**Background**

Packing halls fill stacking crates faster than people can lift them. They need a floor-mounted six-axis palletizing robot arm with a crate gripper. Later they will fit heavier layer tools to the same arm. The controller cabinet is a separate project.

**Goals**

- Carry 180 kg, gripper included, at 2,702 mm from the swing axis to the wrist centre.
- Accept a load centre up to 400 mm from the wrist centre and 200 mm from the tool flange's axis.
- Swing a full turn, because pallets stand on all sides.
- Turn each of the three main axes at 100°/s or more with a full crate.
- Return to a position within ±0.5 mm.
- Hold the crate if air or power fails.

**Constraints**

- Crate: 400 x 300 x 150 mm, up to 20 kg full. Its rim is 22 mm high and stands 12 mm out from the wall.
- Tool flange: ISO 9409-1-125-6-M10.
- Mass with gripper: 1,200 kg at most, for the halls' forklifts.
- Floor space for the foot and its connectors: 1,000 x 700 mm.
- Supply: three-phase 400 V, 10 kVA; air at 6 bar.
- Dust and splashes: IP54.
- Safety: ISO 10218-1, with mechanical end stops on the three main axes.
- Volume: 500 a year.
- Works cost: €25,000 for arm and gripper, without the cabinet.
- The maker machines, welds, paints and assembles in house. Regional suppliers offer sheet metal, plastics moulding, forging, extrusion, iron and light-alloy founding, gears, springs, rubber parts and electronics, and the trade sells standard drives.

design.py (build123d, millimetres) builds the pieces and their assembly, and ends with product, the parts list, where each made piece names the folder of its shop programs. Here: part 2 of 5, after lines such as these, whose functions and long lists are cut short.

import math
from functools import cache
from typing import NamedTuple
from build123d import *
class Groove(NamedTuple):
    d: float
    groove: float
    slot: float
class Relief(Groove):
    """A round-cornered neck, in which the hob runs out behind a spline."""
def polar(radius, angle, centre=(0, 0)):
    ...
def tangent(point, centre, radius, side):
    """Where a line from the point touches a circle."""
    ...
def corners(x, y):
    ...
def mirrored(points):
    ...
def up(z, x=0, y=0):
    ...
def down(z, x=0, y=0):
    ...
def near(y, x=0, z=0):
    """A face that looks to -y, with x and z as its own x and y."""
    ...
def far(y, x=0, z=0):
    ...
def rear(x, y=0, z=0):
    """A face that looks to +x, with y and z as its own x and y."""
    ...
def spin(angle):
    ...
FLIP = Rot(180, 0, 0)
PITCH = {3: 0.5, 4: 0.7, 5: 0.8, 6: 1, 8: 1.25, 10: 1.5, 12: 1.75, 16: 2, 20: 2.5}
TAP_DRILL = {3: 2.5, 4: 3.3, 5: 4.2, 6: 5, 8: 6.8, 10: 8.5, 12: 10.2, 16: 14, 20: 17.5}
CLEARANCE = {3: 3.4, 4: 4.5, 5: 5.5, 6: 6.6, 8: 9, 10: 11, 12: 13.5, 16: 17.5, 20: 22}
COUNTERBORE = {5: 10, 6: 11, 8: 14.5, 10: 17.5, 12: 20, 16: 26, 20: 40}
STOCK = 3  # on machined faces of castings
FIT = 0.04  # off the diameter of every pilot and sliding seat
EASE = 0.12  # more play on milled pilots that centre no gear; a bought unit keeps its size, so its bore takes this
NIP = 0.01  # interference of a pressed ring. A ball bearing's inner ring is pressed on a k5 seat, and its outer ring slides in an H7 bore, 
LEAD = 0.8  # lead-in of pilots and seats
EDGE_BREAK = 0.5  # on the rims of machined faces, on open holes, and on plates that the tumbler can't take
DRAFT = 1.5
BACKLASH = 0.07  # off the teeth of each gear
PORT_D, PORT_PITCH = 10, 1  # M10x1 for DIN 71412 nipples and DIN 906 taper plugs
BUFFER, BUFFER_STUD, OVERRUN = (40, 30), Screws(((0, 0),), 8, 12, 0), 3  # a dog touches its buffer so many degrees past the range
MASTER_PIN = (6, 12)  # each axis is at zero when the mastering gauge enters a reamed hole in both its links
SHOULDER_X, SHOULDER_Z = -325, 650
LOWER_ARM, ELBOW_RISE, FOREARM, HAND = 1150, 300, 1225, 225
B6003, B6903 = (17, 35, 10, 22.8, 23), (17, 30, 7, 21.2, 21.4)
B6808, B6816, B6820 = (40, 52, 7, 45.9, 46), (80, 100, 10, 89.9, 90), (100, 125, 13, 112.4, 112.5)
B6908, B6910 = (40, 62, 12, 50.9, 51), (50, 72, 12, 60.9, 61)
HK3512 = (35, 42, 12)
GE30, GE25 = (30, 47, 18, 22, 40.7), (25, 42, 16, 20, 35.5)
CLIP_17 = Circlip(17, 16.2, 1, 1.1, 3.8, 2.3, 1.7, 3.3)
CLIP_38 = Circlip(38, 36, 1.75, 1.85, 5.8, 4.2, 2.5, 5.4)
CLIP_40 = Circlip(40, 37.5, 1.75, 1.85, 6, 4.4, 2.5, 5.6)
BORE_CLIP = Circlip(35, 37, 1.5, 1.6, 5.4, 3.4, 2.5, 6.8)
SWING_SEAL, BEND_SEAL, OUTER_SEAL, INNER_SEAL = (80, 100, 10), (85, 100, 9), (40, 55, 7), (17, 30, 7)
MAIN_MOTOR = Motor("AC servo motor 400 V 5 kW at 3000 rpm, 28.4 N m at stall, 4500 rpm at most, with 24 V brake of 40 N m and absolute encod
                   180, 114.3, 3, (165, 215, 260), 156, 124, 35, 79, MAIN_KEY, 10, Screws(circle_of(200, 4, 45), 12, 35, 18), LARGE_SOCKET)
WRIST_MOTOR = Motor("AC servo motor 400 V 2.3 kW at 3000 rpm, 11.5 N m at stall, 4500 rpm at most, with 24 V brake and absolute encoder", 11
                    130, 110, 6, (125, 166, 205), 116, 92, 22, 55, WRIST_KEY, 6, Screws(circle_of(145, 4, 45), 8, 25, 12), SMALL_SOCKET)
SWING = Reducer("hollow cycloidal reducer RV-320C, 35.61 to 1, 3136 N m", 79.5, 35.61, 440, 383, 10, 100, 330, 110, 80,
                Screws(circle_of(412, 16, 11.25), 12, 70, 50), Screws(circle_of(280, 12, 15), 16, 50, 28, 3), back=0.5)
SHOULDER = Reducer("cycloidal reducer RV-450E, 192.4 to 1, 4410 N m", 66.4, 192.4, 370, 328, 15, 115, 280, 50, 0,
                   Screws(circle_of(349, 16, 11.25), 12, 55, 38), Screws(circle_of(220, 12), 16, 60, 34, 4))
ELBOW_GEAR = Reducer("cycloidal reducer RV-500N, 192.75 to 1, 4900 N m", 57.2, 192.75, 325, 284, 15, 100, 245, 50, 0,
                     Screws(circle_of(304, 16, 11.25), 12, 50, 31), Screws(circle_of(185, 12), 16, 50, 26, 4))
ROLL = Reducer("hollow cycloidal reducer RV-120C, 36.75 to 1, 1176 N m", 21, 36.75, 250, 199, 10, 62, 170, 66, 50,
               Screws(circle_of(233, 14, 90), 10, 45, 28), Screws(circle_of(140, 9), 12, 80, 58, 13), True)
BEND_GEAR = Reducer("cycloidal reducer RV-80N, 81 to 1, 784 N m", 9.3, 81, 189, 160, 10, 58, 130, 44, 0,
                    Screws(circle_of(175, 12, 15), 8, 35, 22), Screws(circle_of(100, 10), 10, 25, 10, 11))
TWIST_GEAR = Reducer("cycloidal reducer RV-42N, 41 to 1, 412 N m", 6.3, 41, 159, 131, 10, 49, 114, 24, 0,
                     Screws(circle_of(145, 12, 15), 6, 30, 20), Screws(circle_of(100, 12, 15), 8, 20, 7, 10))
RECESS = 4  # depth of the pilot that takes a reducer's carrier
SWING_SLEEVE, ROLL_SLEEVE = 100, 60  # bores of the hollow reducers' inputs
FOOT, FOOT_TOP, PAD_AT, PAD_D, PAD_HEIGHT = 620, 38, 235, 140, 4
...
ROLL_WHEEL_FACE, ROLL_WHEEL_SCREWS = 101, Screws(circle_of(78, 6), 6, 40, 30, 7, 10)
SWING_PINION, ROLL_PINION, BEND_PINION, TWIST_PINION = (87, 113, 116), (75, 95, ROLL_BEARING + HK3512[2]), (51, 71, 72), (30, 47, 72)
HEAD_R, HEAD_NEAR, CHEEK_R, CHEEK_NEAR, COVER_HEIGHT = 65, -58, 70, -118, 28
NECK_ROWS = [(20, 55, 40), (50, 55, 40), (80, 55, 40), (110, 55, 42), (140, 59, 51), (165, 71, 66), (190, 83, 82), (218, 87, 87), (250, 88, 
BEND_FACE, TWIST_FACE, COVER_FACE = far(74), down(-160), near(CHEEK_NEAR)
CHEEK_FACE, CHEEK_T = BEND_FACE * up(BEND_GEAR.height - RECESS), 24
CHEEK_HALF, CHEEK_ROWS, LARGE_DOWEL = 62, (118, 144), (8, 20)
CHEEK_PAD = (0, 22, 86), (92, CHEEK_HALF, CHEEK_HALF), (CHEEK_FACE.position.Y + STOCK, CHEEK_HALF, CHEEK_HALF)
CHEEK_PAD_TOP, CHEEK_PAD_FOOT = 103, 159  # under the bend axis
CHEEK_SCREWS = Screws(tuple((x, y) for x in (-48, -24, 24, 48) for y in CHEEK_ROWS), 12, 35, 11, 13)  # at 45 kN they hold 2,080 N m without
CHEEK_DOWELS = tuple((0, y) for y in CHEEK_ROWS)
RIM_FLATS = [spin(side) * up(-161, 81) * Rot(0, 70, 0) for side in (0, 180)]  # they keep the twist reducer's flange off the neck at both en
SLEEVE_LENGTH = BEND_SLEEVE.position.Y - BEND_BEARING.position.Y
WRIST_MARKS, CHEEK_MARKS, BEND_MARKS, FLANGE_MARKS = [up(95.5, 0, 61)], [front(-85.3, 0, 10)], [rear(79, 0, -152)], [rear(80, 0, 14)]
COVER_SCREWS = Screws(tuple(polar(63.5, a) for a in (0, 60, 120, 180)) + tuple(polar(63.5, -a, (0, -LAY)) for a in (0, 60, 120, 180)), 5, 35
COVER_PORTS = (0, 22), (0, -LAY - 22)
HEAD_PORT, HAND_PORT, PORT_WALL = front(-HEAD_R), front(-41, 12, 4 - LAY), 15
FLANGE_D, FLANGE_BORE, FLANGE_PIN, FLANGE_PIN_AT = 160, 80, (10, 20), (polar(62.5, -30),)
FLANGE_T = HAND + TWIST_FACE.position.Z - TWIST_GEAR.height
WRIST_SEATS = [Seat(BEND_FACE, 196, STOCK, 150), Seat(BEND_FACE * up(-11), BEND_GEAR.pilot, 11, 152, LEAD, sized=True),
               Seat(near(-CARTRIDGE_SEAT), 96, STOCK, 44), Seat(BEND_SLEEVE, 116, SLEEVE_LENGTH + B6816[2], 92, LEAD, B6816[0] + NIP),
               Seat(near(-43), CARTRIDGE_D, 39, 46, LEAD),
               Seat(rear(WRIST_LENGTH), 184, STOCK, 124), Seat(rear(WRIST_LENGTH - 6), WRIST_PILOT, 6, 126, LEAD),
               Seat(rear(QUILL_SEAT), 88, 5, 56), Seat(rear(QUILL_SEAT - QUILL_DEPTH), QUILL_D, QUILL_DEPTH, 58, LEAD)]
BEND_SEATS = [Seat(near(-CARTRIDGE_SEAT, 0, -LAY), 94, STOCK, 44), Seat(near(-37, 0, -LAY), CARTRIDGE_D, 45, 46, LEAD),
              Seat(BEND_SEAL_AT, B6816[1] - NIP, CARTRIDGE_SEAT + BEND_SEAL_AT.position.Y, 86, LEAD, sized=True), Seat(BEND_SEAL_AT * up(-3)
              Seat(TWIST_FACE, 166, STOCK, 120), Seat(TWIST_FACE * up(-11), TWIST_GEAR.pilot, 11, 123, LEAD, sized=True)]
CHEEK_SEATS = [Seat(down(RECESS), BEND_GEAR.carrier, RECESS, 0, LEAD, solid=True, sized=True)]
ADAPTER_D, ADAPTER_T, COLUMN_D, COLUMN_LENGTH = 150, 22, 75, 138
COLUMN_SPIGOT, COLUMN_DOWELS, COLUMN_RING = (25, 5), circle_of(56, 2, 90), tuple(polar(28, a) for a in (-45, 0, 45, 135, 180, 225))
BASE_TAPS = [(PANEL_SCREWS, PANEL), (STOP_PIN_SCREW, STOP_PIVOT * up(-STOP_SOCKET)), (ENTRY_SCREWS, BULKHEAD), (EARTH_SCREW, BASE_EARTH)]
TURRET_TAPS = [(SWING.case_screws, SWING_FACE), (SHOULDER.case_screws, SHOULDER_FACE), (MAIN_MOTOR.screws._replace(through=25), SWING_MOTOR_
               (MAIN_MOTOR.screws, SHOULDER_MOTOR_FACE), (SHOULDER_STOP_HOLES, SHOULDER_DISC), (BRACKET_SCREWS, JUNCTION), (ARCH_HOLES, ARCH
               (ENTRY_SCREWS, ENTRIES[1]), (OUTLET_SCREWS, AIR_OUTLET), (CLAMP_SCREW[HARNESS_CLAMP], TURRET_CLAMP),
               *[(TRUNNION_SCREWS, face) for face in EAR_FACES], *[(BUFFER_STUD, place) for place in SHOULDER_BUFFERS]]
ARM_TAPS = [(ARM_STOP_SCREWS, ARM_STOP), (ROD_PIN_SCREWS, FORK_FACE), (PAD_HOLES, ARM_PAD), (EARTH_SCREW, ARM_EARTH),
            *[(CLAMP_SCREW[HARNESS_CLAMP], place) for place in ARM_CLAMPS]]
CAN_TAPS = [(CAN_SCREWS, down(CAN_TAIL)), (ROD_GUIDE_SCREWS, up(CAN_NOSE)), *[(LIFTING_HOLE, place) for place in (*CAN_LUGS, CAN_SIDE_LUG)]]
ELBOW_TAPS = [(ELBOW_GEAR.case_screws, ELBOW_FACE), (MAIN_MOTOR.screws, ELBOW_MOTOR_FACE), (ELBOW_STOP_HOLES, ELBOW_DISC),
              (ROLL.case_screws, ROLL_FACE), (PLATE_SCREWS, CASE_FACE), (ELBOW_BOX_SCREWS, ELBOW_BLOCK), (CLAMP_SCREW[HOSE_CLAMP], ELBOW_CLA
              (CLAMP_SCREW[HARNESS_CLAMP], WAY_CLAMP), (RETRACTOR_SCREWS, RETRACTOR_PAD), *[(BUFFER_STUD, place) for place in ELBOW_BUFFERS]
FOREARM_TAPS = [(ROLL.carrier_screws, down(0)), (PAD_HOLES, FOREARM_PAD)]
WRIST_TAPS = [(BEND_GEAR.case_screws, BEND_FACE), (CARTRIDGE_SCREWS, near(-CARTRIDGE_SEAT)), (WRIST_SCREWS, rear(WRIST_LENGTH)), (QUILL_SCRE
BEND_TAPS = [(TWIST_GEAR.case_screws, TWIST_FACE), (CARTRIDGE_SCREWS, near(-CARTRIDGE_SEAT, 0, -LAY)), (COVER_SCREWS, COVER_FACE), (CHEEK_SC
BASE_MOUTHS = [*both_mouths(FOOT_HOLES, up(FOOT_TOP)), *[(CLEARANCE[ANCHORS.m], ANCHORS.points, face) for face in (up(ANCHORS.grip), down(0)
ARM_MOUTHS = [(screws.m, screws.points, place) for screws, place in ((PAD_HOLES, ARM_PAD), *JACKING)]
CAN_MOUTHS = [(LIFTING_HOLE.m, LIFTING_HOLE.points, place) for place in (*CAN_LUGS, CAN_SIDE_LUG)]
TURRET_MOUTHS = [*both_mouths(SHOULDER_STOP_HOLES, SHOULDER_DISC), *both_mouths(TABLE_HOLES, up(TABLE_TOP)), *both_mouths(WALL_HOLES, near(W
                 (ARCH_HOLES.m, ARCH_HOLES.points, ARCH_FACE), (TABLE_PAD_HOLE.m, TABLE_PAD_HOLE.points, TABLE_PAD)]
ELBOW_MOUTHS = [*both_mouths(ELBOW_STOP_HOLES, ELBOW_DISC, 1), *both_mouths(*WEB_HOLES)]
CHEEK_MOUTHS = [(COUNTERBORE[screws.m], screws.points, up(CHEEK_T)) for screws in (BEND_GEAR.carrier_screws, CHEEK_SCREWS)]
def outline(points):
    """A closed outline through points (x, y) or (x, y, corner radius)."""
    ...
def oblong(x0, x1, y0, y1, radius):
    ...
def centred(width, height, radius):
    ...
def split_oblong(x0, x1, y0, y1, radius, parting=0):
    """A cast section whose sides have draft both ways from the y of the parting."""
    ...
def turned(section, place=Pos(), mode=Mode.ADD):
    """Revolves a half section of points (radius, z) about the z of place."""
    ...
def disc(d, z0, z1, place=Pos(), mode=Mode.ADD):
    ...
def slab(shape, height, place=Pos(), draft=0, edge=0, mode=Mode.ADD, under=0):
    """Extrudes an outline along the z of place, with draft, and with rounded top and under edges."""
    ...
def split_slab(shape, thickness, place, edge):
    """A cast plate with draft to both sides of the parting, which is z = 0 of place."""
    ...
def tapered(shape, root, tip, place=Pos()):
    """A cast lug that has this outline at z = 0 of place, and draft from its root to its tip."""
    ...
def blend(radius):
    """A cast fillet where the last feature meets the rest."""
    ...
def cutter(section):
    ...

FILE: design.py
def holes(section, points, place):
    tool = cutter(section)
    with Locations(*[place * Pos(*p) for p in points]):
        add(tool, mode=Mode.SUBTRACT)


def tap(screws):
    r, core, end = screws.m / 2, TAP_DRILL[screws.m] / 2, -screws.thread - 2 * PITCH[screws.m]
    return cutter([(0, 0.5), (r, 0.5), (r, -screws.thread), (core, -screws.thread), (core, end), (0, end - 0.6 * core)])


def all_tapped(patterns):
    add([place * Pos(*p) * tap(screws) for screws, place in patterns for p in screws.points], mode=Mode.SUBTRACT)


def tapped(screws, place=Pos()):
    all_tapped([(screws, place)])


def cleared(screws, place=Pos()):
    r, top = CLEARANCE[screws.m] / 2, screws.grip + screws.sink + 0.5
    head = [(r, screws.grip), (COUNTERBORE[screws.m] / 2, screws.grip), (COUNTERBORE[screws.m] / 2, top)] if screws.sink else [(r, top)]
    holes([(0, -0.5), (r, -0.5), *head, (0, top)], screws.points, place)


def drilled(d, depth, points=((0, 0),), place=Pos()):
    holes([(0, 0.5), (d / 2, 0.5), (d / 2, -depth), (0, -depth)], points, place)


def countersunk(mouths):
    cones = {d: cutter([(0, 0.2), (d / 2 + EDGE_BREAK + 0.2, 0.2), (0, -d / 2 - EDGE_BREAK)]) for d, _, _ in mouths}
    add([place * Pos(*p) * cones[d] for d, points, place in mouths for p in points], mode=Mode.SUBTRACT)


def dowel_holes(dowel, points, place, unreamed=1):
    """Blind reamed holes for half a dowel's length, with the drill's lead under them."""
    r, depth = dowel[0] / 2, dowel[1] / 2 + 2
    holes([(0, 0.5), (r, 0.5), (r, unreamed - depth), (r - 0.1, unreamed - depth), (r - 0.1, -depth), (0, -depth - 0.6 * (r - 0.1))], points, place)


def mastering_holes(blind=(), through=()):
    for place in blind:
        dowel_holes(MASTER_PIN, ((0, 0),), place, 0.1)
    for place, wall in through:
        drilled(MASTER_PIN[0], wall + 1, place=place)


def seat_section(s):
    r, inner, top = s.d / 2, s.spigot / 2, s.depth + 0.2
    if s.spigot:
        return [(inner, 0), (r, 0), (r, top), (inner - s.lead - 0.2, top), (inner, s.depth - s.lead)]
    if s.lead:
        return [(0, 0), (r, 0), (r, s.depth - s.lead), (r + s.lead + 0.2, top), (0, top)]
    return [(0, 0), (r, 0), (r, top), (0, top)]


def machined(seats):
    add([s.place * cutter(seat_section(s)) for s in seats], mode=Mode.SUBTRACT)


def flat_face(part, place):
    """The largest flat face at z = 0 of place."""
    plane = Plane(place)
    return max((f for f in part.faces().filter_by(plane) if abs(plane.to_local_coords(f.center()).Z) < 0.01), key=lambda f: f.area)


def break_rims(builder, *places):
    for place in places:
        border = flat_face(builder.part, place).outer_wire().edges()
        if len(border) > 1:
            chamfer(border, EDGE_BREAK)
        else:
            r = border[0].radius - EDGE_BREAK
            turned([(r - 1, 1), (r + 1, 1), (r + 1, -1)], place, Mode.SUBTRACT)


def key_place(key, shaft, z):
    """The floor of a shaft's keyway, which looks to +x."""
    return rear(shaft / 2 - key[3], 0, z) * spin(90)


def shaft_keyway(key, shaft, z):
    with BuildSketch() as slot:
        SlotOverall(key[2], key[0])
    slab(slot.sketch, key[1], key_place(key, shaft, z), mode=Mode.SUBTRACT)


def hub_keyway(key, bore):
    Box(bore / 2 + key[4], key[0], 400, align=(Align.MIN, Align.CENTER, Align.CENTER), mode=Mode.SUBTRACT)


def half_gap(module, teeth, radius, backlash=BACKLASH):
    """Half the angle between two 20 degree involute teeth at a radius."""
    pitch, pressure = module * teeth / 2, math.radians(20)
    roll, gap = math.acos(min(pitch * math.cos(pressure) / radius, 1)), module * math.pi / 2 + backlash
    return math.degrees(gap / 2 / pitch - math.tan(pressure) + pressure + math.tan(roll) - roll)


def tooth_gap(module, teeth, backlash=BACKLASH, addendum=1.1):
    """The gap along +x, from the root, foot, middle and tip of one flank."""
    pitch = module * teeth / 2
    radii = pitch - 1.25 * module, max(0.945 * pitch, pitch - module), pitch + 0.1 * module, pitch + addendum * module
    left = [polar(r, half_gap(module, teeth, r, backlash)) for r in radii]
    right = mirrored(left)
    with BuildSketch() as gap:
        with BuildLine():
            ThreePointArc(*left[1:])
            Polyline(left[3], (left[3][0] + left[3][1], 0), right[3])
            ThreePointArc(*right[1:])
            Polyline(right[1], right[0], left[0], left[1])
        make_face()
    return gap.sketch


def spline_teeth(d):
    return round(d / SPLINE_MODULE) - 2


def spline_gaps(d, play):
    teeth = spline_teeth(d)
    gap = tooth_gap(SPLINE_MODULE, teeth, play, 1.3).face()
    return [spin((k + 0.5) * 360 / teeth) * gap for k in range(teeth)]


def shaft_spline(d, z0, z1):
    extrude([up(z0 - 1.5) * gap for gap in spline_gaps(d, SPLINE_PLAY)], z1 - z0 + 3, dir=(0, 0, 1), mode=Mode.SUBTRACT)


def hub_spline(d):
    with BuildSketch() as broach:
        Circle(d / 2 + SPLINE_MODULE / 4)
        add(spline_gaps(d, 0), mode=Mode.SUBTRACT)
    extrude(broach.sketch, 300, dir=(0, 0, 1), mode=Mode.SUBTRACT)


def spur_teeth(module, teeth, z0, z1):
    """Cuts the gaps, and leaves a tooth over the keyway at +x."""
    gap = tooth_gap(module, teeth).face()
    extrude([up(z0) * spin((k + 0.5) * 360 / teeth) * gap for k in range(teeth)], z1 - z0, dir=(0, 0, 1), mode=Mode.SUBTRACT)


def back_cone(teeth):
    """The plane at the heel of a mitre gear's tooth gap, in which that gap is a spur gear's."""
    return Plane((0, 0, MITRE_MODULE * teeth), (1, 0, -1), (1, 0, 1))


def mitre_teeth(teeth):
    heel = back_cone(teeth) * tooth_gap(MITRE_MODULE, teeth * math.sqrt(2)).face()
    gap = Solid.make_loft([heel.outer_wire().transform_geometry(Matrix([[k, 0, 0, 0], [0, k, 0, 0], [0, 0, k, 0]])) for k in (0.6, 1.03)], True)
    with PolarLocations(0, teeth, 180 / teeth):
        add(gap, mode=Mode.SUBTRACT)


def mitre_rim(teeth):
    """The blank's outline from under the toe, over the tips, to under the heel."""
    r, step = MITRE_MODULE * teeth / 2, MITRE_MODULE / math.sqrt(2)
    toe = 1 - MITRE_FACE / (r * math.sqrt(2))
    tip, under = (r + step, r - step), (r - 1.5 * step, r + 1.5 * step)
    return [(toe * under[0], toe * under[1]), (toe * tip[0], toe * tip[1]), tip, under]


def sleeve(bore, outside, length, edge=0.5):
    r0, r1 = bore / 2, outside / 2
    return [(r0, 0), (r1 - edge, 0), (r1, edge), (r1, length - edge), (r1 - edge, length), (r0, length)]


# ---------------------------------------------------------------- castings

@cache
def base_casting():
    deck, stop, wall = DECK.position.Z, STOP_PIVOT.position, BULKHEAD.position.X
    with BuildPart() as rib:
        slab(oblong(200, 385, -12, 12, 9), 190, up(20), 1)
        split(bisect_by=Plane(Pos(385, 0, 52) * Rot(0, 43, 0)), keep=Keep.BOTTOM)
        fillet(rib.faces().filter_by(Plane(Rot(0, 43, 0))).edges(), 6)
    with BuildPart() as skirt:
        turned([(0, -9), (284, -9), (278, 30, 30), (232, DECK_UNDER, 20), (0, DECK_UNDER)])
        split(bisect_by=Plane(Pos(wall - BULKHEAD_T, 0) * Rot(0, -DRAFT, 0) * rear(0)), keep=Keep.BOTTOM)
        slab(oblong(-15, 15, -60, 15, 14), 2 * SKIRT_BOSS, SKIRT_DRAIN * up(-SKIRT_BOSS), mode=Mode.SUBTRACT)
    with BuildPart() as base:
        slab(centred(FOOT, FOOT, 74), FOOT_TOP - PAD_HEIGHT, up(PAD_HEIGHT), 3, 6)
        for x, y in corners(PAD_AT, PAD_AT):
            turned([(0, -STOCK), (PAD_D / 2 - 1, -STOCK), (PAD_D / 2, 6), (0, 6)], Pos(x, y))
        turned([(0, 20), (298, 20), (NECK_R + 3, 165, 120), (NECK_R + 1, 254, 6), (NECK_R + 10, 262, 4), (NECK_R + 9, 276, 4), (NECK_R, 280, 3), (NECK_R - 1, NECK_TOP, 4), (0, NECK_TOP)])
        blend(12)
        for angle in range(45, 360, 90):  # ribs out to the anchors
            add(spin(angle) * rib.part)
            blend(5)
        for p in NECK_RIBS:
            turned([(0, 140), (13, 140), (11, 240, 7), (0, 240)], Pos(*p))
        slab(oblong(-15, 15, -15, 40, 14), 20, SKIRT_DRAIN * up(-20))
        slab([(-BOX_HALF - 6, PAD_HEIGHT), (BOX_HALF + 6, PAD_HEIGHT), (BOX_HALF, BOX_TOP, 12), (-BOX_HALF, BOX_TOP, 12)], BOX_END - 150, rear(150))
        for side in (1, -1):  # abutments of the swinging stop
            slab(centred(60, 54, 8), 74, up(BOX_TOP - 4, 440, side * 80), DRAFT, 5)
            blend(3)
        add(skirt.part, mode=Mode.SUBTRACT)
        turned([(0, 100), (104, 100), (102, deck - 8), (112, deck - 8, 4), (116, deck + RECESS), (180, deck + RECESS, 3), (184, deck - 8, 4),
                (229, deck - 8, 20), (232, NECK_TOP + 9), (0, NECK_TOP + 9)], mode=Mode.SUBTRACT)
        slab([(-116, 14, 10), (116, 14, 10), (110, 274, 10), (-110, 274, 10)], BOX_END - 18 - wall, rear(wall), edge=6, mode=Mode.SUBTRACT, under=6)
        slab(centred(*PANEL_WINDOW, 12), 30, PANEL * up(-28), mode=Mode.SUBTRACT)
        disc(ENTRY_HOLE, -30, 1, BULKHEAD, Mode.SUBTRACT)
        turned([(0, 238), (26, 238, 8), (30, BOX_TOP - 8), (29, stop.Z + STOCK), (0, stop.Z + STOCK)], Pos(stop.X, 0))
    return base.part


def make_base():
    with BuildPart() as base:
        add(base_casting())
        machined(BASE_SEATS)
        cleared(ANCHORS)
        cleared(SWING.carrier_screws, DECK * FLIP)
        tapped(FOOT_HOLES, up(FOOT_TOP))
        countersunk(BASE_MOUTHS)
        rim = COUNTERBORE[ANCHORS.m] / 2 + EDGE_BREAK
        holes([(0, -1), (rim - 1, -1), (rim + 0.2, 0.2), (0, 0.2)], ANCHORS.points, up(FOOT_TOP))
        mastering_holes(BASE_MARKS)
        drilled(PORT_D, SKIRT_BOSS + 1, place=SKIRT_DRAIN)
        all_tapped(BASE_TAPS)
    return base.part


def wall_rib(shape, x, thickness, side, edge):
    """A rib on that side of the turret's wall, which thins toward its tip."""
    with BuildPart() as rib:
        slab(shape, 2 * thickness, rear(x - thickness))
        for flank in (1, -1):
            plane = Plane(Pos(x + flank * thickness / 2, WALL_NEAR + WALL_T / 2) * spin(side * flank * DRAFT) * Rot(0, 90 * flank, 0))
            split(bisect_by=plane, keep=Keep.BOTTOM)
            fillet(rib.faces().filter_by(plane).edges(), edge)
        disc(COLLAR_MIDDLE, -50, 60, SHOULDER_DISC, Mode.SUBTRACT)
    add(rib.part)


@cache
def turret_casting():
    hub, under = (SHOULDER_X, SHOULDER_Z), SWING_FACE.position.Z - STOCK
    with BuildSketch() as wall:
        saddle, waist = (-32, TRUNNION[1] + EAR_R, 220), (222, 452, 90)
        add(outline([hub, tangent(saddle, hub, DISC_R, 1), saddle, polar(EAR_R, 90, TRUNNION), tangent(waist, TRUNNION, EAR_R, 1),
                     waist, (186, 310), (-318, 310), (-335, 400)]))
        for centre, radius in ((hub, DISC_R), (TRUNNION, EAR_R)):
            with Locations(centre):
                Circle(radius)
        fillet(wall.vertices().sort_by_distance((SHOULDER_X, SHOULDER_Z - DISC_R))[0], 20)
        add(outline(oblong(-118, 80, 200, 628, 50)), mode=Mode.SUBTRACT)  # the harness passes here
    with BuildSketch() as far_ear:
        heel, shoulder = (176, 425, 30), (84, 542, 40)
        add(outline([(84, 425, 14), heel, tangent(heel, TRUNNION, EAR_R, 1), tangent(shoulder, TRUNNION, EAR_R, -1), shoulder]))
        with Locations(TRUNNION):
            Circle(EAR_R)
    with BuildPart() as turret:
        split_slab(wall.sketch, WALL_T, near(WALL_NEAR + WALL_T / 2), 6)
        turned([(0, -3), (194, -3, 12), (204, 1), (0, 1)], SHOULDER_DISC, Mode.SUBTRACT)
        blend(12)
        turned([(0, -98), (195, -98), (198, -70), (162, -70), (157, 5, 8), (138, 5, 6), (133, -46, 5), (122, -46), (120, -39), (0, -39)], near(0, *hub))
        blend(12)  # collar round the motor, seat of the reducer
        turned([(0, under), (222, under), (223, TABLE_UNDER, 3), (TABLE_R, TABLE_UNDER, 4), (TABLE_R - 1, TABLE_TOP, 8),
                (156, TABLE_TOP, 12), (148, DOME_TOP, 12), (0, DOME_TOP)])
        blend(8)
        slab([(-190, 634), (86, 634, 56), (86, 312), (160, 312), (188, 455, 120), (188, 696, 75), (-190, 696)], 38, near(WALL_NEAR + 8), DRAFT, 12)
        slab(centred(*WALL_PAD_SIZE), WALL_PAD_HEIGHT + 2, WALL_PAD * up(-2), DRAFT, 6)
        blend(5)
        wall_rib([(60, RIB_FOOT), (190, RIB_FOOT), (185, 335, 14), (104, 405, 120), (78, 480), (60, 480)], -252, 42, 1, 8)  # runs out on the pad
        blend(4)
        wall_rib([(60, RIB_FOOT), (-107, RIB_FOOT), (-100, 338, 14), (-14, 425, 120), (1, 540), (60, 540)], -277, 48, -1, 11)
        blend(7)
        slab(HORN, 84, rear(88), edge=14, under=14)
        slab(STAY_OUTLINE, STAY_T, STAY * up(-STAY_T), edge=8, under=8)
        slab(far_ear.sketch, EAR_OUT - EAR_IN - 3, near(BALANCER_Y + EAR_OUT - 3), edge=9, under=9)
        for face in EAR_FACES:
            turned([(0, STOCK), (58, STOCK), (60, -10), (56, EAR_IN - EAR_OUT), (0, EAR_IN - EAR_OUT)], face)
            disc(EAR_BORE - 2 * STOCK, -50, 9, face, Mode.SUBTRACT)
        slab(centred(152, 152, 42), 74, up(TABLE_TOP - 4, 0, SWING_MOTOR_Y), DRAFT)
        blend(10)
        slab(centred(190, 190, 28), 25 + STOCK, SWING_MOTOR_FACE * up(-25))
        slab(oblong(-85, 36, -65, 100, 14), 18, TABLE_PAD * up(-18), 5, 4)
        slab(oblong(-385, -285, -20, 20, 8), 46, up(TABLE_UNDER + 2), DRAFT, 5)  # dog for the swinging stop
        blend(5)
        slab(oblong(-14, 48, -14, 14, 8), 18, TURRET_CLAMP * up(-18), DRAFT)
        blend(5)
        for angle, side in zip(SHOULDER_LUG_ANGLES, (1, -1)):
            tapered([(x, side * y, r) for x, y, r in SHOULDER_LUG], BUFFER_Y - WALL_NEAR - WALL_T + 2, BUFFER_Y - SHOULDER_LUG_TOP, near(BUFFER_Y, *hub) * spin(angle))
        slab(oblong(113, 147, 338, 640, 14), 150, near(196), mode=Mode.SUBTRACT)  # cores out the arch's leg and the horn's root
        turned([(0, 270), (188.5, 270), (188.5, 296), (131, 296, 5), (130, 329, 5), (59.5, 329), (59.5, 336), (47, 336), (47, 349),
                (43, 349), (43, 360), (0, 360)], mode=Mode.SUBTRACT)
        for d, depth, top in ((MAIN_MOTOR.pilot - 2 * STOCK, PINION_BEARING - 2, 9), (B6910[1] - 2 * STOCK, 100, 0), (74, 130, -PINION_BEARING - 15)):
            disc(d, -depth, top, SWING_MOTOR_FACE, Mode.SUBTRACT)
        turned([(0, -105), (161.5, -105), (160.5, -76), (54, -76), (53.5, -WALL_NEAR - WALL_T / 2), (55, 0), (0, 0)], near(0, *hub), Mode.SUBTRACT)
    return turret.part


def make_turret():
    with BuildPart() as turret:
        add(turret_casting())
        machined(TURRET_SEATS)
        break_rims(turret, *TURRET_RIMS)
        all_tapped(TURRET_TAPS + [(TABLE_HOLES, up(TABLE_TOP)), (WALL_HOLES, near(WALL_NEAR))])
        countersunk(TURRET_MOUTHS)
        for place, depth in TURRET_PORTS:
            drilled(PORT_D, depth, place=place)
        mastering_holes(through=TURRET_MARKS)
    return turret.part


def arm_beam(inset):
    """The lower arm's box section, or with an inset the room inside it."""
    with BuildPart() as beam:
        loft([up(z) * outline(split_oblong(x0 + inset, x1 - inset, ARM_NEAR + inset, y1 - inset, 28 - inset, ARM_PARTING)) for z, x0, x1, y1 in ARM_ROWS])
    return beam.part


def window(margin):
    return centred(WINDOW[0] + 2 * margin, WINDOW[1] + 2 * margin, WINDOW[2] + margin)

@cache
def arm_room():
    with BuildPart() as room:
        add(arm_beam(ARM_WALL))
        slab(centred(*NEAR_PAD_HOLLOW), NEAR_PAD_HEIGHT + 2, NEAR_PAD * up(-ARM_WALL - 2), 25, 3)
        turned([(0, 100), (215, 100), (212, 240, 20), (178, 248, 12), (176, 320), (0, 320)], far(0), Mode.SUBTRACT)
        turned([(0, 100), (190, 100), (188, 182, 20), (168, 230, 20), (166, 320), (0, 320)], far(0, 0, LOWER_ARM), Mode.SUBTRACT)
        disc(ARM_STOP_BOSS[0], -ARM_STOP_BOSS[1], 0, ARM_STOP, Mode.SUBTRACT)
        for place, d in ((ARM_DOG, 100), *[(mark, 30) for mark in ARM_MARKS]):
            disc(d, -20, 0, place, Mode.SUBTRACT)
    return room.part


@cache
def lower_arm_casting():
    low, top = ARM_LOW_FACE.position.Y - RECESS, ARM_TOP_FACE.position.Y - RECESS
    with BuildPart() as arm:
        add(arm_beam(0))
        turned([(0, 124), (206, 124, 5), (210, ARM_PARTING + 6, 6), (178, ARM_PARTING + 8, 8), (174, 304, 12), (0, 304)], far(0))
        blend(4)
        turned([(0, top), (145.5, top, 4), (146, ARM_PARTING), (143, 276, 12), (0, 276)], far(0, 0, LOWER_ARM))
        ear = [(60, 236), (140, 216, 60), (240, 128, 40), (272, 20, 60), (262, -42, 36), (120, -110), (60, -110)]
        for y in (BALANCER_Y - FORK_GAP / 2, BALANCER_Y + FORK_WIDTH / 2):  # fork for the balancer's rod
            slab(ear, (FORK_WIDTH - FORK_GAP) / 2, near(y), edge=5, under=5)
        slab(oblong(CRANK - 43, CRANK, -110, 110, 0), FORK_GAP, near(BALANCER_Y + FORK_GAP / 2), mode=Mode.SUBTRACT)
        slab(centred(*NEAR_PAD_SIZE), NEAR_PAD_HEIGHT + 2, NEAR_PAD * up(-2), 25, 2)
        blend(NEAR_PAD_HEIGHT)
        slab(centred(70, 50, 12), 18, ARM_PAD * up(-18), 10, 3)
        blend(8)
        turned([(0, -8), (69, -8), (67, STOCK), (0, STOCK)], ARM_STOP)
        for place in ARM_CLAMPS:
            slab(oblong(-16, 66, -16, 16, 8), 16, place * up(-16), 5)
        tapered(centred(*DOG, 5), BUFFER_Y - ARM_NEAR - 2, BUFFER_Y - DOG_NEAR, ARM_DOG * up(ARM_NEAR - BUFFER_Y))
        heel = [polar(160, HEEL_ANGLE), (100, -140), (100, -190), (138, -190), (*polar(ELBOW_DISC_R, HEEL_ANGLE), 3)]
        for shape in (heel, oblong(ARM_TOE[0], ARM_TOE[0] + 30, ARM_TOE[1] - 24, ARM_TOE[1] + 24, 3)):
            tapered(shape, ELBOW_BUFFER_Y - ARM_PARTING, ELBOW_BUFFER_Y - ARM_NEAR - 1, near(ELBOW_BUFFER_Y, 0, LOWER_ARM))
        add(arm_room(), mode=Mode.SUBTRACT)
        turned([(0, 100), (194, 100), (190, low, 14), (87, low), (83, low + 12), (0, low + 12)], far(0), Mode.SUBTRACT)
        turned([(0, 246), (132, 246, 8), (148, 310), (0, 310)], far(0), Mode.SUBTRACT)
        turned([(0, 100), (171, 100), (169, 176, 10), (150, top, POCKET_CORNER), (70, top), (69, ARM_PARTING), (0, ARM_PARTING)], far(0, 0, LOWER_ARM), Mode.SUBTRACT)
        turned([(0, 253), (113, 253, 6), (120, 285), (0, 285)], far(0, 0, LOWER_ARM), Mode.SUBTRACT)
        disc(CORE_HOLE_D, -30, 5, CORE_HOLE, Mode.SUBTRACT)
        for place in WINDOWS:
            slab(window(8), WINDOW_RIM, place * up(-WINDOW_RIM), DRAFT)
            slab(window(0), WINDOW_RIM + 10, place * up(-WINDOW_RIM - 5), mode=Mode.SUBTRACT)
    return arm.part


def make_lower_arm():
    with BuildPart() as arm:
        add(lower_arm_casting())
        machined(ARM_SEATS)
        break_rims(arm, ARM_STOP)
        cleared(SHOULDER.carrier_screws, ARM_LOW_FACE * FLIP)
        cleared(ELBOW_GEAR.carrier_screws, ARM_TOP_FACE * FLIP)
        drilled(ROD_PIN_D, FORK_WIDTH, place=FORK_FACE)
        mastering_holes(ARM_MARKS)
        all_tapped(ARM_TAPS + JACKING)
        countersunk(ARM_MOUTHS)
    return arm.part


def neck_section(z, x0, x1, y0, y1, radius, cove=0):
    draft, toe = (y1 - y0) * math.tan(math.radians(DRAFT)), max(WEB_NEAR + 0.5, y0 + radius + cove + 1)
    back = [(x1, toe, cove), (x1 + 30, toe), (x1 + 30, y1)] if cove else [(x1, y1, 8)]
    return up(z) * outline([(x0 + draft, y0, radius), (x1 - draft, y0, radius), *back, (x0, y1, max(10, y1 - ELBOW_PARTING))])


def neck_room():
    with BuildPart() as room:
        loft([neck_section(*row) for row in NECK_ROOM], ruled=True)
        slab(oblong(62, 97, 100, 158, 14), 52, rear(-274), DRAFT, 12)  # hollows the root of the web
        slab(centred(*NECK_WINDOW), 50, ELBOW_BLOCK * down(1), DRAFT)
    return room.part


def case_room():
    with BuildPart() as room:
        loft([CASE_FACE * up(z) * outline(shape) for z, shape in ((9, CASE_ROOM), (-40, CASE_ROOM), (-80, CASE_FLOOR))], ruled=True)
    return room.part


@cache
def elbow_housing_casting():
    waist = [tuple(0.7 * a + 0.3 * b for a, b in zip(p, q)) for p, q in zip(CASE_OUTLINE, CASE_NOSE)]
    web = [(-20, 100), (-40, 165, 30), (-110, 184, 60), (-226, 182), (-226, 20), (-186, -86, 60), (-132, -146, 40), (-76, -152, 30), (-50, -92)]
    with BuildPart() as rib:
        slab(oblong(100, 166, -6, 6, 0), 36, near(102), DRAFT)
        split(bisect_by=Plane(near(66, 112) * Rot(0, 28, 0)), keep=Keep.BOTTOM)
    with BuildPart() as elbow:
        loft([neck_section(*row) for row in NECK])
        slab(web, ELBOW_PARTING - WEB_NEAR, near(ELBOW_PARTING), 2 * DRAFT, 8)  # carries the neck into the hub
        split_slab([(0, 197), (-245, 189), (-220, 40), (-150, -40), (0, -40)], 18, near(ELBOW_PARTING), 3)
        slab([(-170, -160), (30, -160, 63), (200, -42), (200, 30), (-170, 30)], 160, CASE_FACE * up(-2), under=PLATE_FILLET, mode=Mode.SUBTRACT)  # room for the motor plate
        slab(centred(84, 102, 16), 22, ELBOW_BLOCK * FLIP, 10)
        turned([(0, 57), (120, 57), (124, 76, 8), (150, 86), (152, 92), (168, 95), (170, 100), (ELBOW_DISC_R - 0.3, 100, 5), (ELBOW_DISC_R, ELBOW_PARTING),
                (ELBOW_DISC_R - 0.3, 100 + ELBOW_RIM, 3), (169, 100 + ELBOW_RIM), (168, 128), (0, 128)], far(0))
        add([place * rib.part for place in (up(45), up(-45), Rot(0, 80, 0))])  # from the motor's seat to the rim
        slab(CASE_OUTLINE, 24 + STOCK, CASE_FACE * up(-24))
        loft([CASE_FACE * up(z) * outline(shape) for z, shape in ((-24, CASE_OUTLINE), (-68, waist), (-106, CASE_NOSE))])
        slab(oblong(-11, 52, -13, 13, 6), 22, ELBOW_CLAMP * up(-22), 5)
        tapered(oblong(-44, -20, 0, 44, 3), 72, 0, WAY_LUG)
        slab(centred(58, 82, 11), 20, RETRACTOR_PAD * down(STOCK), -5)
        tapered(oblong(-42, 0, -24, 24, 4), -36, 21, TOE_LUG)
        tapered([(172, BUFFER[1], 2), (201, BUFFER[1], 2), (194, 58, 40), (175, 100, 6), (147, 100, 6), (164, 62)], 31, -21, HEEL_LUG)
        turned([(0, -52), (114, -52), (127, -32, 12), (126, STOCK), (0, STOCK)], ROLL_FACE)
        add([case_room(), neck_room()], mode=Mode.SUBTRACT)
        disc(ROLL.pilot - 2 * STOCK, -40, 9, ROLL_FACE, Mode.SUBTRACT)
        disc(60, -3, 14, ROLL_LUG)
        turned([(0, 50), (54, 50), (54, 76), (80, 76, 8), (86, 90, 6), (118, 90, 6), (132, 106), (139, 106), (139, 135), (0, 135)], far(0), Mode.SUBTRACT)
        disc(WAY_D, 30, 130, far(0, *ELBOW_WAY), Mode.SUBTRACT)
    return elbow.part


def make_elbow_housing():
    with BuildPart() as elbow:
        add(elbow_housing_casting())
        machined(ELBOW_SEATS)
        slab(offset(outline(CASE_OUTLINE), 1, mode=Mode.PRIVATE), STOCK + 1, CASE_FACE, mode=Mode.SUBTRACT)
        break_rims(elbow, *ELBOW_RIMS)
        all_tapped([*ELBOW_TAPS, WEB_HOLES])
        countersunk(ELBOW_MOUTHS)
        dowel_holes(DOWEL, PLATE_DOWELS, CASE_FACE, 0.1)
        mastering_holes(ELBOW_MARKS, [RIM_MARK])
        for place, depth in ELBOW_PORTS:
            drilled(PORT_D, depth, place=place)
    return elbow.part


FOREARM_OUTSIDE = [(92, -RECESS), (90, 22, 40), (83, 60, 200), (72.5, 340, 900), (71, TUBE_LENGTH - 23, 4), (89, TUBE_LENGTH - 23), (89, TUBE_LENGTH + 5 + STOCK)]
FOREARM_INSIDE = [(24, -RECESS), (24, 12), (52, 14, 6), (52, 34, 6), (69, 48, 10), (61, 340, 900), (61, TUBE_LENGTH + 5 + STOCK)]


@cache
def forearm_casting():
    with BuildPart() as forearm:
        turned(FOREARM_OUTSIDE + FOREARM_INSIDE[::-1])
        slab(centred(70, 96, 14), 23, FOREARM_PAD * up(-23), 8, 3)
    return forearm.part


def make_forearm():
    with BuildPart() as forearm:
        add(forearm_casting())
        machined(FOREARM_SEATS)
        turned(oblong(BACK_FACING[0] / 2, BACK_FACING[1] / 2, -BACK_FACING[2], 0, 0), FLANGE_BACK, Mode.SUBTRACT)
        cleared(WRIST_SCREWS, down(TUBE_LENGTH))
        mastering_holes(FOREARM_MARKS)
        all_tapped(FOREARM_TAPS)
    return forearm.part


@cache
def wrist_body_casting():
    face = BEND_FACE.position.Y + STOCK
    with BuildPart() as wrist:
        for x, half_width, half_height in NECK_ROWS:
            with BuildSketch(Plane(rear(x))):
                Ellipse(half_width, half_height)
        loft()
        turned([(0, -CARTRIDGE_SEAT - STOCK), (45, -CARTRIDGE_SEAT - STOCK), (45, HEAD_NEAR), (HEAD_R, HEAD_NEAR, 8), (HEAD_R, 40, 8), (95, 49, 5), (96, face), (0, face)], far(0))
        turned([(0, 240), (86, 240), (89, 246), (89, WRIST_LENGTH + STOCK), (0, WRIST_LENGTH + STOCK)], rear(0))
        turned([(0, -90), (24, -90), (24, -44), (57, -44, 6), (57, 61), (77, 61), (77, 90), (0, 90)], far(0), Mode.SUBTRACT)
        turned([(0, 30), (32, 30), (32, 59), (30, 63), (30, QUILL_SEAT + STOCK), (45, QUILL_SEAT + STOCK), (46, 152), (72, 192, 40), (79, 222, 40), (79, 266, 5),
                (64, 274), (64, 310), (0, 310)], rear(0), Mode.SUBTRACT)
    return wrist.part


def make_wrist_body():
    with BuildPart() as wrist:
        add(wrist_body_casting())
        machined(WRIST_SEATS)
        drilled(PORT_D, PORT_WALL, place=HEAD_PORT)
        mastering_holes(WRIST_MARKS)
        all_tapped(WRIST_TAPS)
    return wrist.part


def side_outline(radius):
    """The oval round the two side gears."""
    with BuildSketch() as oval:
        with Locations((0, -LAY / 2)):
            SlotCenterToCenter(LAY, 2 * radius, rotation=90)
    return oval.sketch


def cheek_pad_section(y, top, foot):
    """A trapezium with round corners, and with draft both ways from the parting."""
    slope = math.tan(math.radians(DRAFT))
    upper, lower = CHEEK_PAD_TOP + top * slope, CHEEK_PAD_FOOT - foot * slope
    return far(y) * spin(90) * outline([(upper, -top, 10), (lower, -foot, 10), (CHEEK_PAD_FOOT, 0), (lower, foot, 10), (upper, top, 10), (CHEEK_PAD_TOP, 0)])


@cache
def bend_housing_casting():
    face = -TWIST_FACE.position.Z + STOCK
    with BuildPart() as housing:
        slab(side_outline(CHEEK_R), HEAD_NEAR - 2 - CHEEK_NEAR + STOCK, far(CHEEK_NEAR - STOCK, 0, -LAY), edge=8)
        turned([(0, -65), (37, -65), (37, 42, 14), (0, 44)], far(0, 0, -LAY))
        blend(8)
        turned([(0, 108), (36, 108), (40, 118, 10), (72, 140), (80, 142, 3), (81, face), (0, face)], down(0))
        for place in RIM_FLATS:
            slab(centred(60, 80, 0), 10, place, mode=Mode.SUBTRACT)
        turned([(0, 0), (11, 0, 2), (13, -10), (0, -10)], HAND_PORT)
        loft([cheek_pad_section(*row) for row in CHEEK_PAD], ruled=True)
        for side in (1, -1):
            split(bisect_by=Plane(CHEEK_FACE * up(STOCK) * Rot(0, side, 0)), keep=Keep.BOTTOM)
        slab(side_outline(57.5), 45, near(-CARTRIDGE_SEAT), mode=Mode.SUBTRACT, under=3)
        slab(oblong(-34, 34, -LAY - 59, -LAY - 48, 0), 9, near(1 - CARTRIDGE_SEAT))  # keeps a wall between the gears' room and the twist reducer's
        disc(166, face, 190, down(0), Mode.SUBTRACT)  # room for the twist reducer
        disc(90, -1, STOCK, near(-CARTRIDGE_SEAT, 0, -LAY))
        disc(85, -90, -50, far(0), Mode.SUBTRACT)
        turned([(0, -90), (24, -90), (24, -38), (29, -38), (29, 30, 8), (0, 30)], far(0, 0, -LAY), Mode.SUBTRACT)
        turned([(0, 108), (28, 108), (31, 124), (56, 147), (62.5, 147), (62.5, 170), (0, 170)], down(0), Mode.SUBTRACT)
    return housing.part


def make_bend_housing():
    with BuildPart() as housing:
        add(bend_housing_casting())
        for face in (COVER_FACE, CHEEK_FACE):
            split(bisect_by=Plane(face), keep=Keep.BOTTOM)
        machined(BEND_SEATS)
        drilled(PORT_D, PORT_WALL, place=HAND_PORT)
        all_tapped(BEND_TAPS)
        dowel_holes(LARGE_DOWEL, CHEEK_DOWELS, CHEEK_FACE)
        mastering_holes(BEND_MARKS)
    return housing.part


@cache
def bend_cheek_casting():
    with BuildSketch() as shape:
        Circle(86)
        add(outline([polar(86, 8), (CHEEK_HALF + 3, 161, 14), (-CHEEK_HALF - 3, 161, 14), polar(86, 172)]))
    with BuildPart() as cheek:
        slab(shape.sketch, CHEEK_T + STOCK, up(-STOCK), 3, 4)
    return cheek.part


def make_bend_cheek():
    with BuildPart() as cheek:
        add(bend_cheek_casting())
        split(bisect_by=Plane.XY)
        machined(CHEEK_SEATS)
        break_rims(cheek, down(0))
        cleared(BEND_GEAR.carrier_screws, up(RECESS))
        cleared(CHEEK_SCREWS)
        countersunk(CHEEK_MOUTHS)
        dowel_holes(LARGE_DOWEL, CHEEK_DOWELS, down(0) * spin(180))
        mastering_holes(CHEEK_MARKS)
    return cheek.part


@cache
def side_cover_casting():
    with BuildPart() as cover:
        slab(side_outline(CHEEK_R), COVER_HEIGHT + STOCK, up(-STOCK), DRAFT, 12)
        slab(side_outline(57.5), COVER_HEIGHT + STOCK - 9, up(-STOCK), 5, 6, Mode.SUBTRACT)
    return cover.part


def make_side_cover():
    with BuildPart() as cover:
        add(side_cover_casting())
        split(bisect_by=Plane.XY)
        cleared(COVER_SCREWS)
        drilled(PORT_D, 12, COVER_PORTS, up(COVER_HEIGHT))
    return cover.part


@cache
def balancer_can_casting():
    tail, bore = CAN_TAIL - STOCK, CAN_R - CAN_WALL
    steps = [(spring[1] / 2 + 1, SPRING_FLOOR - SPRING_STEP * n) for k, spring in enumerate((INNER_SPRING, MIDDLE_SPRING, OUTER_SPRING)) for n in (k, k + 1)]
    with BuildPart() as can:
        turned([(121, tail), (CAN_R, tail), (CAN_R, 18, 2), (CAN_R - 4, 22), (CAN_R - 4, CAN_NOSE, 30), (48, CAN_NOSE), (47, CAN_NOSE + STOCK), (25, CAN_NOSE + STOCK),
                (25, CAN_NOSE - ROD_GUIDE_SEAT), (38, CAN_NOSE - ROD_GUIDE_SEAT, 5), (47, SPRING_FLOOR, 6), *steps, (bore - 4, steps[-1][1] - 4, 8),
                (bore - 4, 62, 10), (127, 42, 10), (127, -42, 10), (bore, -62, 10), (bore, -138, 8), (121, -154, 6)])
        for face in CAN_BOSSES:
            turned([(0, STOCK), (38, STOCK), (41.5, -24), (0, -24)], face * spin(45))
        for place in CAN_LUGS:
            turned([(0, 0), (15, 0, 2), (19, -12), (10, -24, 3), (0, -24)], place)
        turned([(0, 0), (12, 0, 2), (14, -44), (0, -44)], CAN_SIDE_LUG)
        disc(254, 20, 56, mode=Mode.SUBTRACT)
    return can.part


def make_balancer_can():
    with BuildPart() as can:
        add(balancer_can_casting())
        machined(CAN_SEATS)
        all_tapped(CAN_TAPS)
        countersunk(CAN_MOUTHS)
    return can.part


@cache
def balancer_cap_casting():
    with BuildPart() as cap:
        turned([(0, 14), (116, 14, 6), (119, -4), (CAN_R, -4), (CAN_R - 1, 25, 20), (0, 25)])
    return cap.part


def make_balancer_cap():
    with BuildPart() as cap:
        add(balancer_cap_casting())
        machined(CAP_SEATS)
        cleared(CAN_SCREWS)
        drilled(JACK_THREAD[0], 14, place=CAP_TOP)
    return cap.part


# ---------------------------------------------------------------- turned pieces: half sections (radius, z)

def stepped(*steps, edge=0.5):
    """One side of a half section, from a start z and (diameter, to z) steps, with a chamfer at each end."""
    z, points = steps[0], []
    for d, end in steps[1:]:
        points += [(d / 2, z), (d / 2, end)]
        z = end
    (r0, z0), (r1, z1), c = points[0], points[-1], abs(edge)
    return [(r0 - edge, z0), (r0, z0 + c), *points[1:-1], (r1, z1 - c), (r1 - edge, z1)]


def bored(*steps, edge=0.5):
    return stepped(*steps, edge=-edge)


def round_piece(outside, inside=None):
    turned(outside + (inside[::-1] if inside else [(0, outside[-1][1]), (0, outside[0][1])]))


def pinion_blank(motor, module, teeth, span, steps=(), nose=0):
    start, hub = motor.pilot_length + 2, motor.shaft + 14
    return stepped(start, *(steps or [(hub, span[0])]), (module * (teeth + 2), span[1]), (nose or hub, span[2])), bored(start, (motor.shaft, span[2]))


def hub_blank(tube, coupling):
    d, start, end, track, _, mouth = coupling
    floor, r, neck = end + END_PLAY, d / 2 - SPLINE_DEPTH, track / 2 + 0.15
    return (stepped(mouth, (track + 10, floor + HUB_SOCKET), edge=0.3),
            [(neck + HUB_CONE, mouth), (neck, mouth + HUB_CONE), (neck, start - neck + r), (r, start),
             *bored(start, (2 * r, floor - HUB_GAP), (d + 1, floor), (tube[0] + 0.05, floor + HUB_SOCKET))[2:]])


def hub_grooves(coupling):
    depth, width = HUB_GROOVE
    return [(Groove(coupling.track, coupling.track + 2 * depth, width), coupling.mouth + HUB_RING_AT - width / 2, 1)]


def stub_side(coupling, track, *steps):
    """The outside of a stub: its steps, then the seal's track, the cone and the coupling's spline."""
    foot = coupling.start - RUN_OUT
    side = stepped(*steps, (track, foot - coupling.cone), (coupling.d, coupling.end))
    return [*side[:-3], (coupling.d / 2, foot), *side[-2:]]


def relief(spline):
    return Relief(spline + 2, spline - 2.8, RUN_OUT)


ROLL_NOSE = HK3512[0] - FIT  # the needles run on it
PINION_SEAT = (49, PINION_BEARING), (B6910[0] + NIP, PINION_BEARING + B6910[2]), (53.5, SWING_PINION[0])
PINIONS = {"swing": (MAIN_MOTOR, SWING_MODULE, SWING_TEETH[0], SWING_PINION, PINION_SEAT), "roll": (WRIST_MOTOR, WRIST_MODULE, ROLL_TEETH[0], ROLL_PINION, (), ROLL_NOSE),
           "bend": (WRIST_MOTOR, WRIST_MODULE, WRIST_TEETH[0], BEND_PINION), "twist": (WRIST_MOTOR, WRIST_MODULE, WRIST_TEETH[0], TWIST_PINION)}
SMALL_END, SIDE_END, LARGE_END = SMALL_HUB[0] + DRAW, SIDE_HUB[1] - DRAW, 34.5
SMALL_BORE, HUB_NOSE = SMALL_SPLINE - 2 * SPLINE_DEPTH, 21
LAND_BORE = LAND_D - 2 * NIP
LARGE_BORE = bored(LARGE_HUB[0], (LARGE_SPLINE - 2 * SPLINE_DEPTH, LARGE_LAND - 1.5), (LAND_BORE, LARGE_HUB[1]))
LARGE_STEPS = LARGE_END, (LARGE_SPLINE, LARGE_LAND - 1), (LAND_D + NIP, LARGE_HUB[1])
CLIP_ROOM = 26.3  # radius that a large gear's circlip has while it is spread
ROLL_WHEEL_END = QUILL_BEARINGS[1] + B6808[2] + 0.5  # the circlip behind it lies in the open
SWING_WHEEL = (stepped(-8, (SWING_SLEEVE - FIT, 0), (SWING_MODULE * (SWING_TEETH[1] + 2), 22), (108, 27), (B6820[0] + NIP, 40)), bored(-8, (86, 40)))
ROLL_WHEEL = (stepped(QUILL_BEARINGS[0], (WRIST_MODULE * (ROLL_TEETH[1] + 2), 82), (96, ROLL_WHEEL_FACE), (ROLL_SLEEVE - FIT, ROLL_WHEEL_END)),
              bored(QUILL_BEARINGS[0], (B6808[1], QUILL_BEARINGS[0] + B6808[2]), (48.5, QUILL_BEARINGS[1]), (B6808[1], ROLL_WHEEL_END)))
BEND_WHEEL = (stepped(LARGE_HUB[0], (WRIST_MODULE * (WRIST_TEETH[1] + 2), LARGE_HUB[1])), LARGE_BORE)
TWIST_WHEEL = (stepped(SMALL_HUB[0], (WRIST_MODULE * (WRIST_TEETH[1] + 2), 33), (27, 38), (HUB_NOSE, SMALL_HUB[1]), edge=0.3), bored(SMALL_HUB[0], (SMALL_BORE, SMALL_HUB[1])))
SIDE_GEAR = (stepped(SIDE_HUB[0], (HUB_NOSE, 90), (27, 95), (SIDE_MODULE * (SIDE_TEETH + 2), SIDE_HUB[1]), edge=0.3), bored(SIDE_HUB[0], (SMALL_BORE, SIDE_HUB[1])))
_small, _large = mitre_rim(SMALL_MITRE), mitre_rim(LARGE_MITRE)
SMALL_MITRE_BLANK = ([*_small[1:], (13.5, _small[3][1]), (13.5, 38), (HUB_NOSE / 2, 38), (HUB_NOSE / 2, SMALL_HUB[1])],
                     [_small[1], (sum(_small[1]) - SMALL_HUB[0], SMALL_HUB[0]), *bored(SMALL_HUB[0], (SMALL_BORE, SMALL_HUB[1]))])
LARGE_MITRE_BLANK = ([*_large[1:], (30, _large[3][1]), (30, LARGE_HUB[1])],
                     [_large[1], (CLIP_ROOM, sum(_large[1]) - CLIP_ROOM), (CLIP_ROOM, LARGE_HUB[0]), *LARGE_BORE])
CROSS_SHAFT = (stepped(SMALL_END, (SMALL_SPLINE, SMALL_HUB[1]), (B6003[0] + NIP, CROSS_BEARINGS[0] + B6003[2]), (21, CROSS_BEARINGS[1]),
                       (B6003[0] + NIP, SIDE_HUB[0]), (SMALL_SPLINE, SIDE_END)),)
INNER_STUB = (stub_side(INNER_COUPLING, B6903[0] + NIP, SMALL_END, (SMALL_SPLINE, SMALL_HUB[1]), (B6903[0] + NIP, INNER_BEARINGS[0] + B6903[2]), (20.637, INNER_BEARINGS[1])),)

OUTER_STUB = (stub_side(OUTER_COUPLING, OUTER_SEAL[0] - FIT, *LARGE_STEPS, (44, QUILL_BEARINGS[0]), (B6808[0] + NIP, 148)),
              bored(LARGE_END, (B6903[1], INNER_BEARINGS[0] + B6903[2]), (25, INNER_BEARINGS[1]), (B6903[1], OUTER_COUPLING.end)))
# Splines under the gears; their reliefs end just inside the bearings, so that the hubs bear on the inner rings
MITRE_SPLINE, SIDE_SPLINE = (SMALL_SPLINE, SMALL_END, SMALL_HUB[1] + 0.3 - RUN_OUT), (SMALL_SPLINE, SIDE_HUB[0] - 0.3 + RUN_OUT, SIDE_END)
GEAR_SPLINE = LARGE_SPLINE, LARGE_END, LARGE_LAND - RUN_OUT
CROSS_SPLINES, INNER_STUB_SPLINES, OUTER_STUB_SPLINES = (MITRE_SPLINE, SIDE_SPLINE), (MITRE_SPLINE, INNER_COUPLING[:3]), (GEAR_SPLINE, OUTER_COUPLING[:3])
CARTRIDGE = (stepped(38, (CARTRIDGE_D - FIT, CARTRIDGE_SEAT + SHIM), (SLEEVE_FLANGE, CARTRIDGE_SEAT + 6)), bored(38, (31, CROSS_BEARINGS[0]), (B6003[1], CARTRIDGE_SEAT + 6)))
QUILL = (stepped(62, (QUILL_D - FIT, QUILL_SEAT + SHIM), (SLEEVE_FLANGE, QUILL_SEAT + 6), (64, QUILL_END)),
         bored(62, (B6908[1], QUILL_BEARINGS[0] + B6908[2]), (57, QUILL_BEARINGS[0] + B6908[2] + 3), (48.5, QUILL_BEARINGS[1]), (B6808[1], QUILL_BEARINGS[1] + B6808[2]),
               (53, QUILL_END - OUTER_SEAL[2]), (OUTER_SEAL[1], QUILL_END)))
TUBE_END = DOME_TOP - DECK.position.Z - 1
CABLE_TUBE = (stepped(-8, (112, 0), (SWING_SEAL[0] - FIT, TUBE_END), edge=1.5), bored(-8, (69.85, TUBE_END), edge=2))
SEAL_SLEEVE = (stepped(0, (BEND_SEAL[0], SLEEVE_LENGTH), edge=LEAD), bored(0, (B6816[0] - 3 * NIP, SLEEVE_LENGTH)))
STOP_PIN = (stepped(-STOP_SOCKET, (STOP_PIN_D - 0.06, STOP_LEVER_T + 0.25), (46, 66), (64, 96), edge=1.5),
            bored(-STOP_SOCKET, (CLEARANCE[12], STOP_PIN_SCREW.grip - STOP_SOCKET), (COUNTERBORE[12], 96)))
TRUNNION_SHOULDER = CAN_BOSS + TRUNNION_CENTRE.position.Z + GE30[3] / 2 + CAN_PLAY - EAR_OUT
TRUNNION_PIN = (stepped(TRUNNION_SHOULDER - CAN_PLAY - GE30[3], (GE30[0] - FIT / 2, TRUNNION_SHOULDER), (EAR_BORE - FIT, 0), (110, 12), edge=1),)
ROD_PIN_BLANK = (stepped(STOCK - FORK_WIDTH, (ROD_PIN_D - FIT / 2, 0), (66, ROD_PIN_SCREWS.grip), edge=1),)
ROD_GUIDE = (stepped(ROD_GUIDE_SPAN[0], (ROD_GUIDE_D - 3, -ROD_GUIDE_SEAT), (ROD_GUIDE_D - FIT, 0), (2 * ROD_GUIDE_PORT.position.Y, ROD_GUIDE_SPAN[1])),
             bored(ROD_GUIDE_SPAN[0], (ROD_BUSH[1], ROD_BUSHES[0] + ROD_BUSH[2]), (40, ROD_BUSHES[1]), (ROD_BUSH[1], ROD_GUIDE_SPAN[1] - ROD_WIPER[2]),
                   (ROD_WIPER[1], ROD_GUIDE_SPAN[1])))
PISTON_BACK = -ROD_SCREW.grip - ROD_SCREW.m
_outer, _middle, _inner = (outside - 2 * wire - 2 for wire, outside, _ in (OUTER_SPRING, MIDDLE_SPRING, INNER_SPRING))
PISTON_BLANK = (stepped(PISTON_BACK, (PISTON_D, -PISTON_DISH - 2 * SPRING_STEP), (_outer, -PISTON_DISH - SPRING_STEP), (_middle, -PISTON_DISH), (_inner, 8), edge=1),
                bored(PISTON_BACK, (COUNTERBORE[20], -ROD_SCREW.grip), (CLEARANCE[20], 0), (ROD_D + 0.1, 8)))
TOOL_FLANGE = (stepped(0, (FLANGE_D - FIT, FLANGE_T + RECESS), edge=1), bored(0, (FLANGE_BORE, FLANGE_T), (TWIST_GEAR.carrier, FLANGE_T + RECESS), edge=LEAD))
ADAPTER = (stepped(-ADAPTER_T, (ADAPTER_D, 0), (FLANGE_BORE - FIT, 6), edge=1), bored(-ADAPTER_T, (COLUMN_SPIGOT[0], 6)))
COLUMN = (stepped(-COLUMN_SPIGOT[1], (COLUMN_SPIGOT[0] - FIT - EASE, 0), (COLUMN_D, COLUMN_LENGTH), (COLUMN_SPIGOT[0] - FIT - EASE, COLUMN_LENGTH + COLUMN_SPIGOT[1]), edge=1),)
# Grooves: clip or relief, the z of one wall, and the side on which the groove lies
CROSS_GROOVES = [(relief(SMALL_SPLINE), MITRE_SPLINE[2], 1), (relief(SMALL_SPLINE), SIDE_SPLINE[1], -1)]
INNER_STUB_GROOVES = [(CLIP_17, INNER_BEARINGS[1] + B6903[2], 1), CROSS_GROOVES[0], (relief(INNER_COUPLING.d), INNER_COUPLING.start, -1)]
GEAR_GROOVES, LARGE_CLIP_AT = [(CLIP_38, LARGE_HUB[0], -1), (relief(LARGE_SPLINE), GEAR_SPLINE[2], 1)], QUILL_BEARINGS[1] + B6808[2] + CLIP_SPACER[2]
OUTER_STUB_GROOVES = [*GEAR_GROOVES, (CLIP_40, LARGE_CLIP_AT, 1), (relief(OUTER_COUPLING.d), OUTER_COUPLING.start, -1)]
TUBE_RING, TUBE_RING_Z = (76.5, 2), 7  # O-ring between the cable tube and the swing reducer
TUBE_GROOVES = [(Groove(SWING_SEAL[0], 76.8, 2.7), TUBE_RING_Z - 1.35, 1)]
CARTRIDGE_GROOVES = [(BORE_CLIP, CROSS_BEARINGS[1] + B6003[2], 1)]


def grooved(grooves):
    for clip, z, side in grooves:
        turned(oblong(clip.groove / 2, clip.d - clip.groove / 2, z, z + side * clip.slot, 1 if isinstance(clip, Relief) else 0), mode=Mode.SUBTRACT)


def spur_gear(blank, module, teeth, key=None, bore=0, spline=0):  # hobbed and hardened; the flanks are not ground
    with BuildPart() as gear:
        round_piece(*blank)
        face = [z for r, z in blank[0] if r > module * teeth / 2]
        spur_teeth(module, teeth, min(face) - 1, max(face) + 1)
        if key:
            hub_keyway(key, bore)
        if spline:
            hub_spline(spline)
    return gear.part


def pinion(motor, module, teeth, *shape):
    return spur_gear(pinion_blank(motor, module, teeth, *shape), module, teeth, motor.key, motor.shaft)


def make_swing_pinion():
    return pinion(*PINIONS["swing"])


def make_roll_pinion():
    return pinion(*PINIONS["roll"])


def make_bend_pinion():
    return pinion(*PINIONS["bend"])


def make_twist_pinion():
    return pinion(*PINIONS["twist"])


def make_swing_wheel():
    with BuildPart() as wheel:
        add(spur_gear(SWING_WHEEL, SWING_MODULE, SWING_TEETH[1]))
        cleared(SWING_WHEEL_SCREWS)
    return wheel.part


def make_roll_wheel():
    with BuildPart() as wheel:
        add(spur_gear(ROLL_WHEEL, WRIST_MODULE, ROLL_TEETH[1]))
        cleared(ROLL_WHEEL_SCREWS, down(ROLL_WHEEL_FACE))
    return wheel.part


def make_bend_wheel():
    return spur_gear(BEND_WHEEL, WRIST_MODULE, WRIST_TEETH[1], spline=LARGE_SPLINE)


def make_twist_wheel():
    return spur_gear(TWIST_WHEEL, WRIST_MODULE, WRIST_TEETH[1], spline=SMALL_SPLINE)


def make_side_gear():
    return spur_gear(SIDE_GEAR, SIDE_MODULE, SIDE_TEETH, spline=SMALL_SPLINE)


def mitre_gear(blank, teeth):
    round_piece(blank[0], blank[1][1:])
    mitre_teeth(teeth)


def make_small_mitre_gear():
    with BuildPart() as gear:
        mitre_gear(SMALL_MITRE_BLANK, SMALL_MITRE)
        hub_spline(SMALL_SPLINE)
    return gear.part


def make_large_mitre_gear():
    with BuildPart() as gear:
        mitre_gear(LARGE_MITRE_BLANK, LARGE_MITRE)
        hub_spline(LARGE_SPLINE)
    return gear.part


def splined_shaft(blank, grooves, splines):
    round_piece(*blank)
    grooved(grooves)
    for spline in splines:
        shaft_spline(*spline)


def make_cross_shaft():
    with BuildPart() as shaft:
        splined_shaft(CROSS_SHAFT, CROSS_GROOVES, CROSS_SPLINES)
        for end in (down(SMALL_END), up(SIDE_END)):
            tapped(END_SCREW, end)
    return shaft.part


def make_inner_stub():
    with BuildPart() as stub:
        splined_shaft(INNER_STUB, INNER_STUB_GROOVES, INNER_STUB_SPLINES)
        tapped(END_SCREW, down(SMALL_END))
    return stub.part


def make_outer_stub():
    with BuildPart() as stub:
        splined_shaft(OUTER_STUB, OUTER_STUB_GROOVES, OUTER_STUB_SPLINES)
    return stub.part
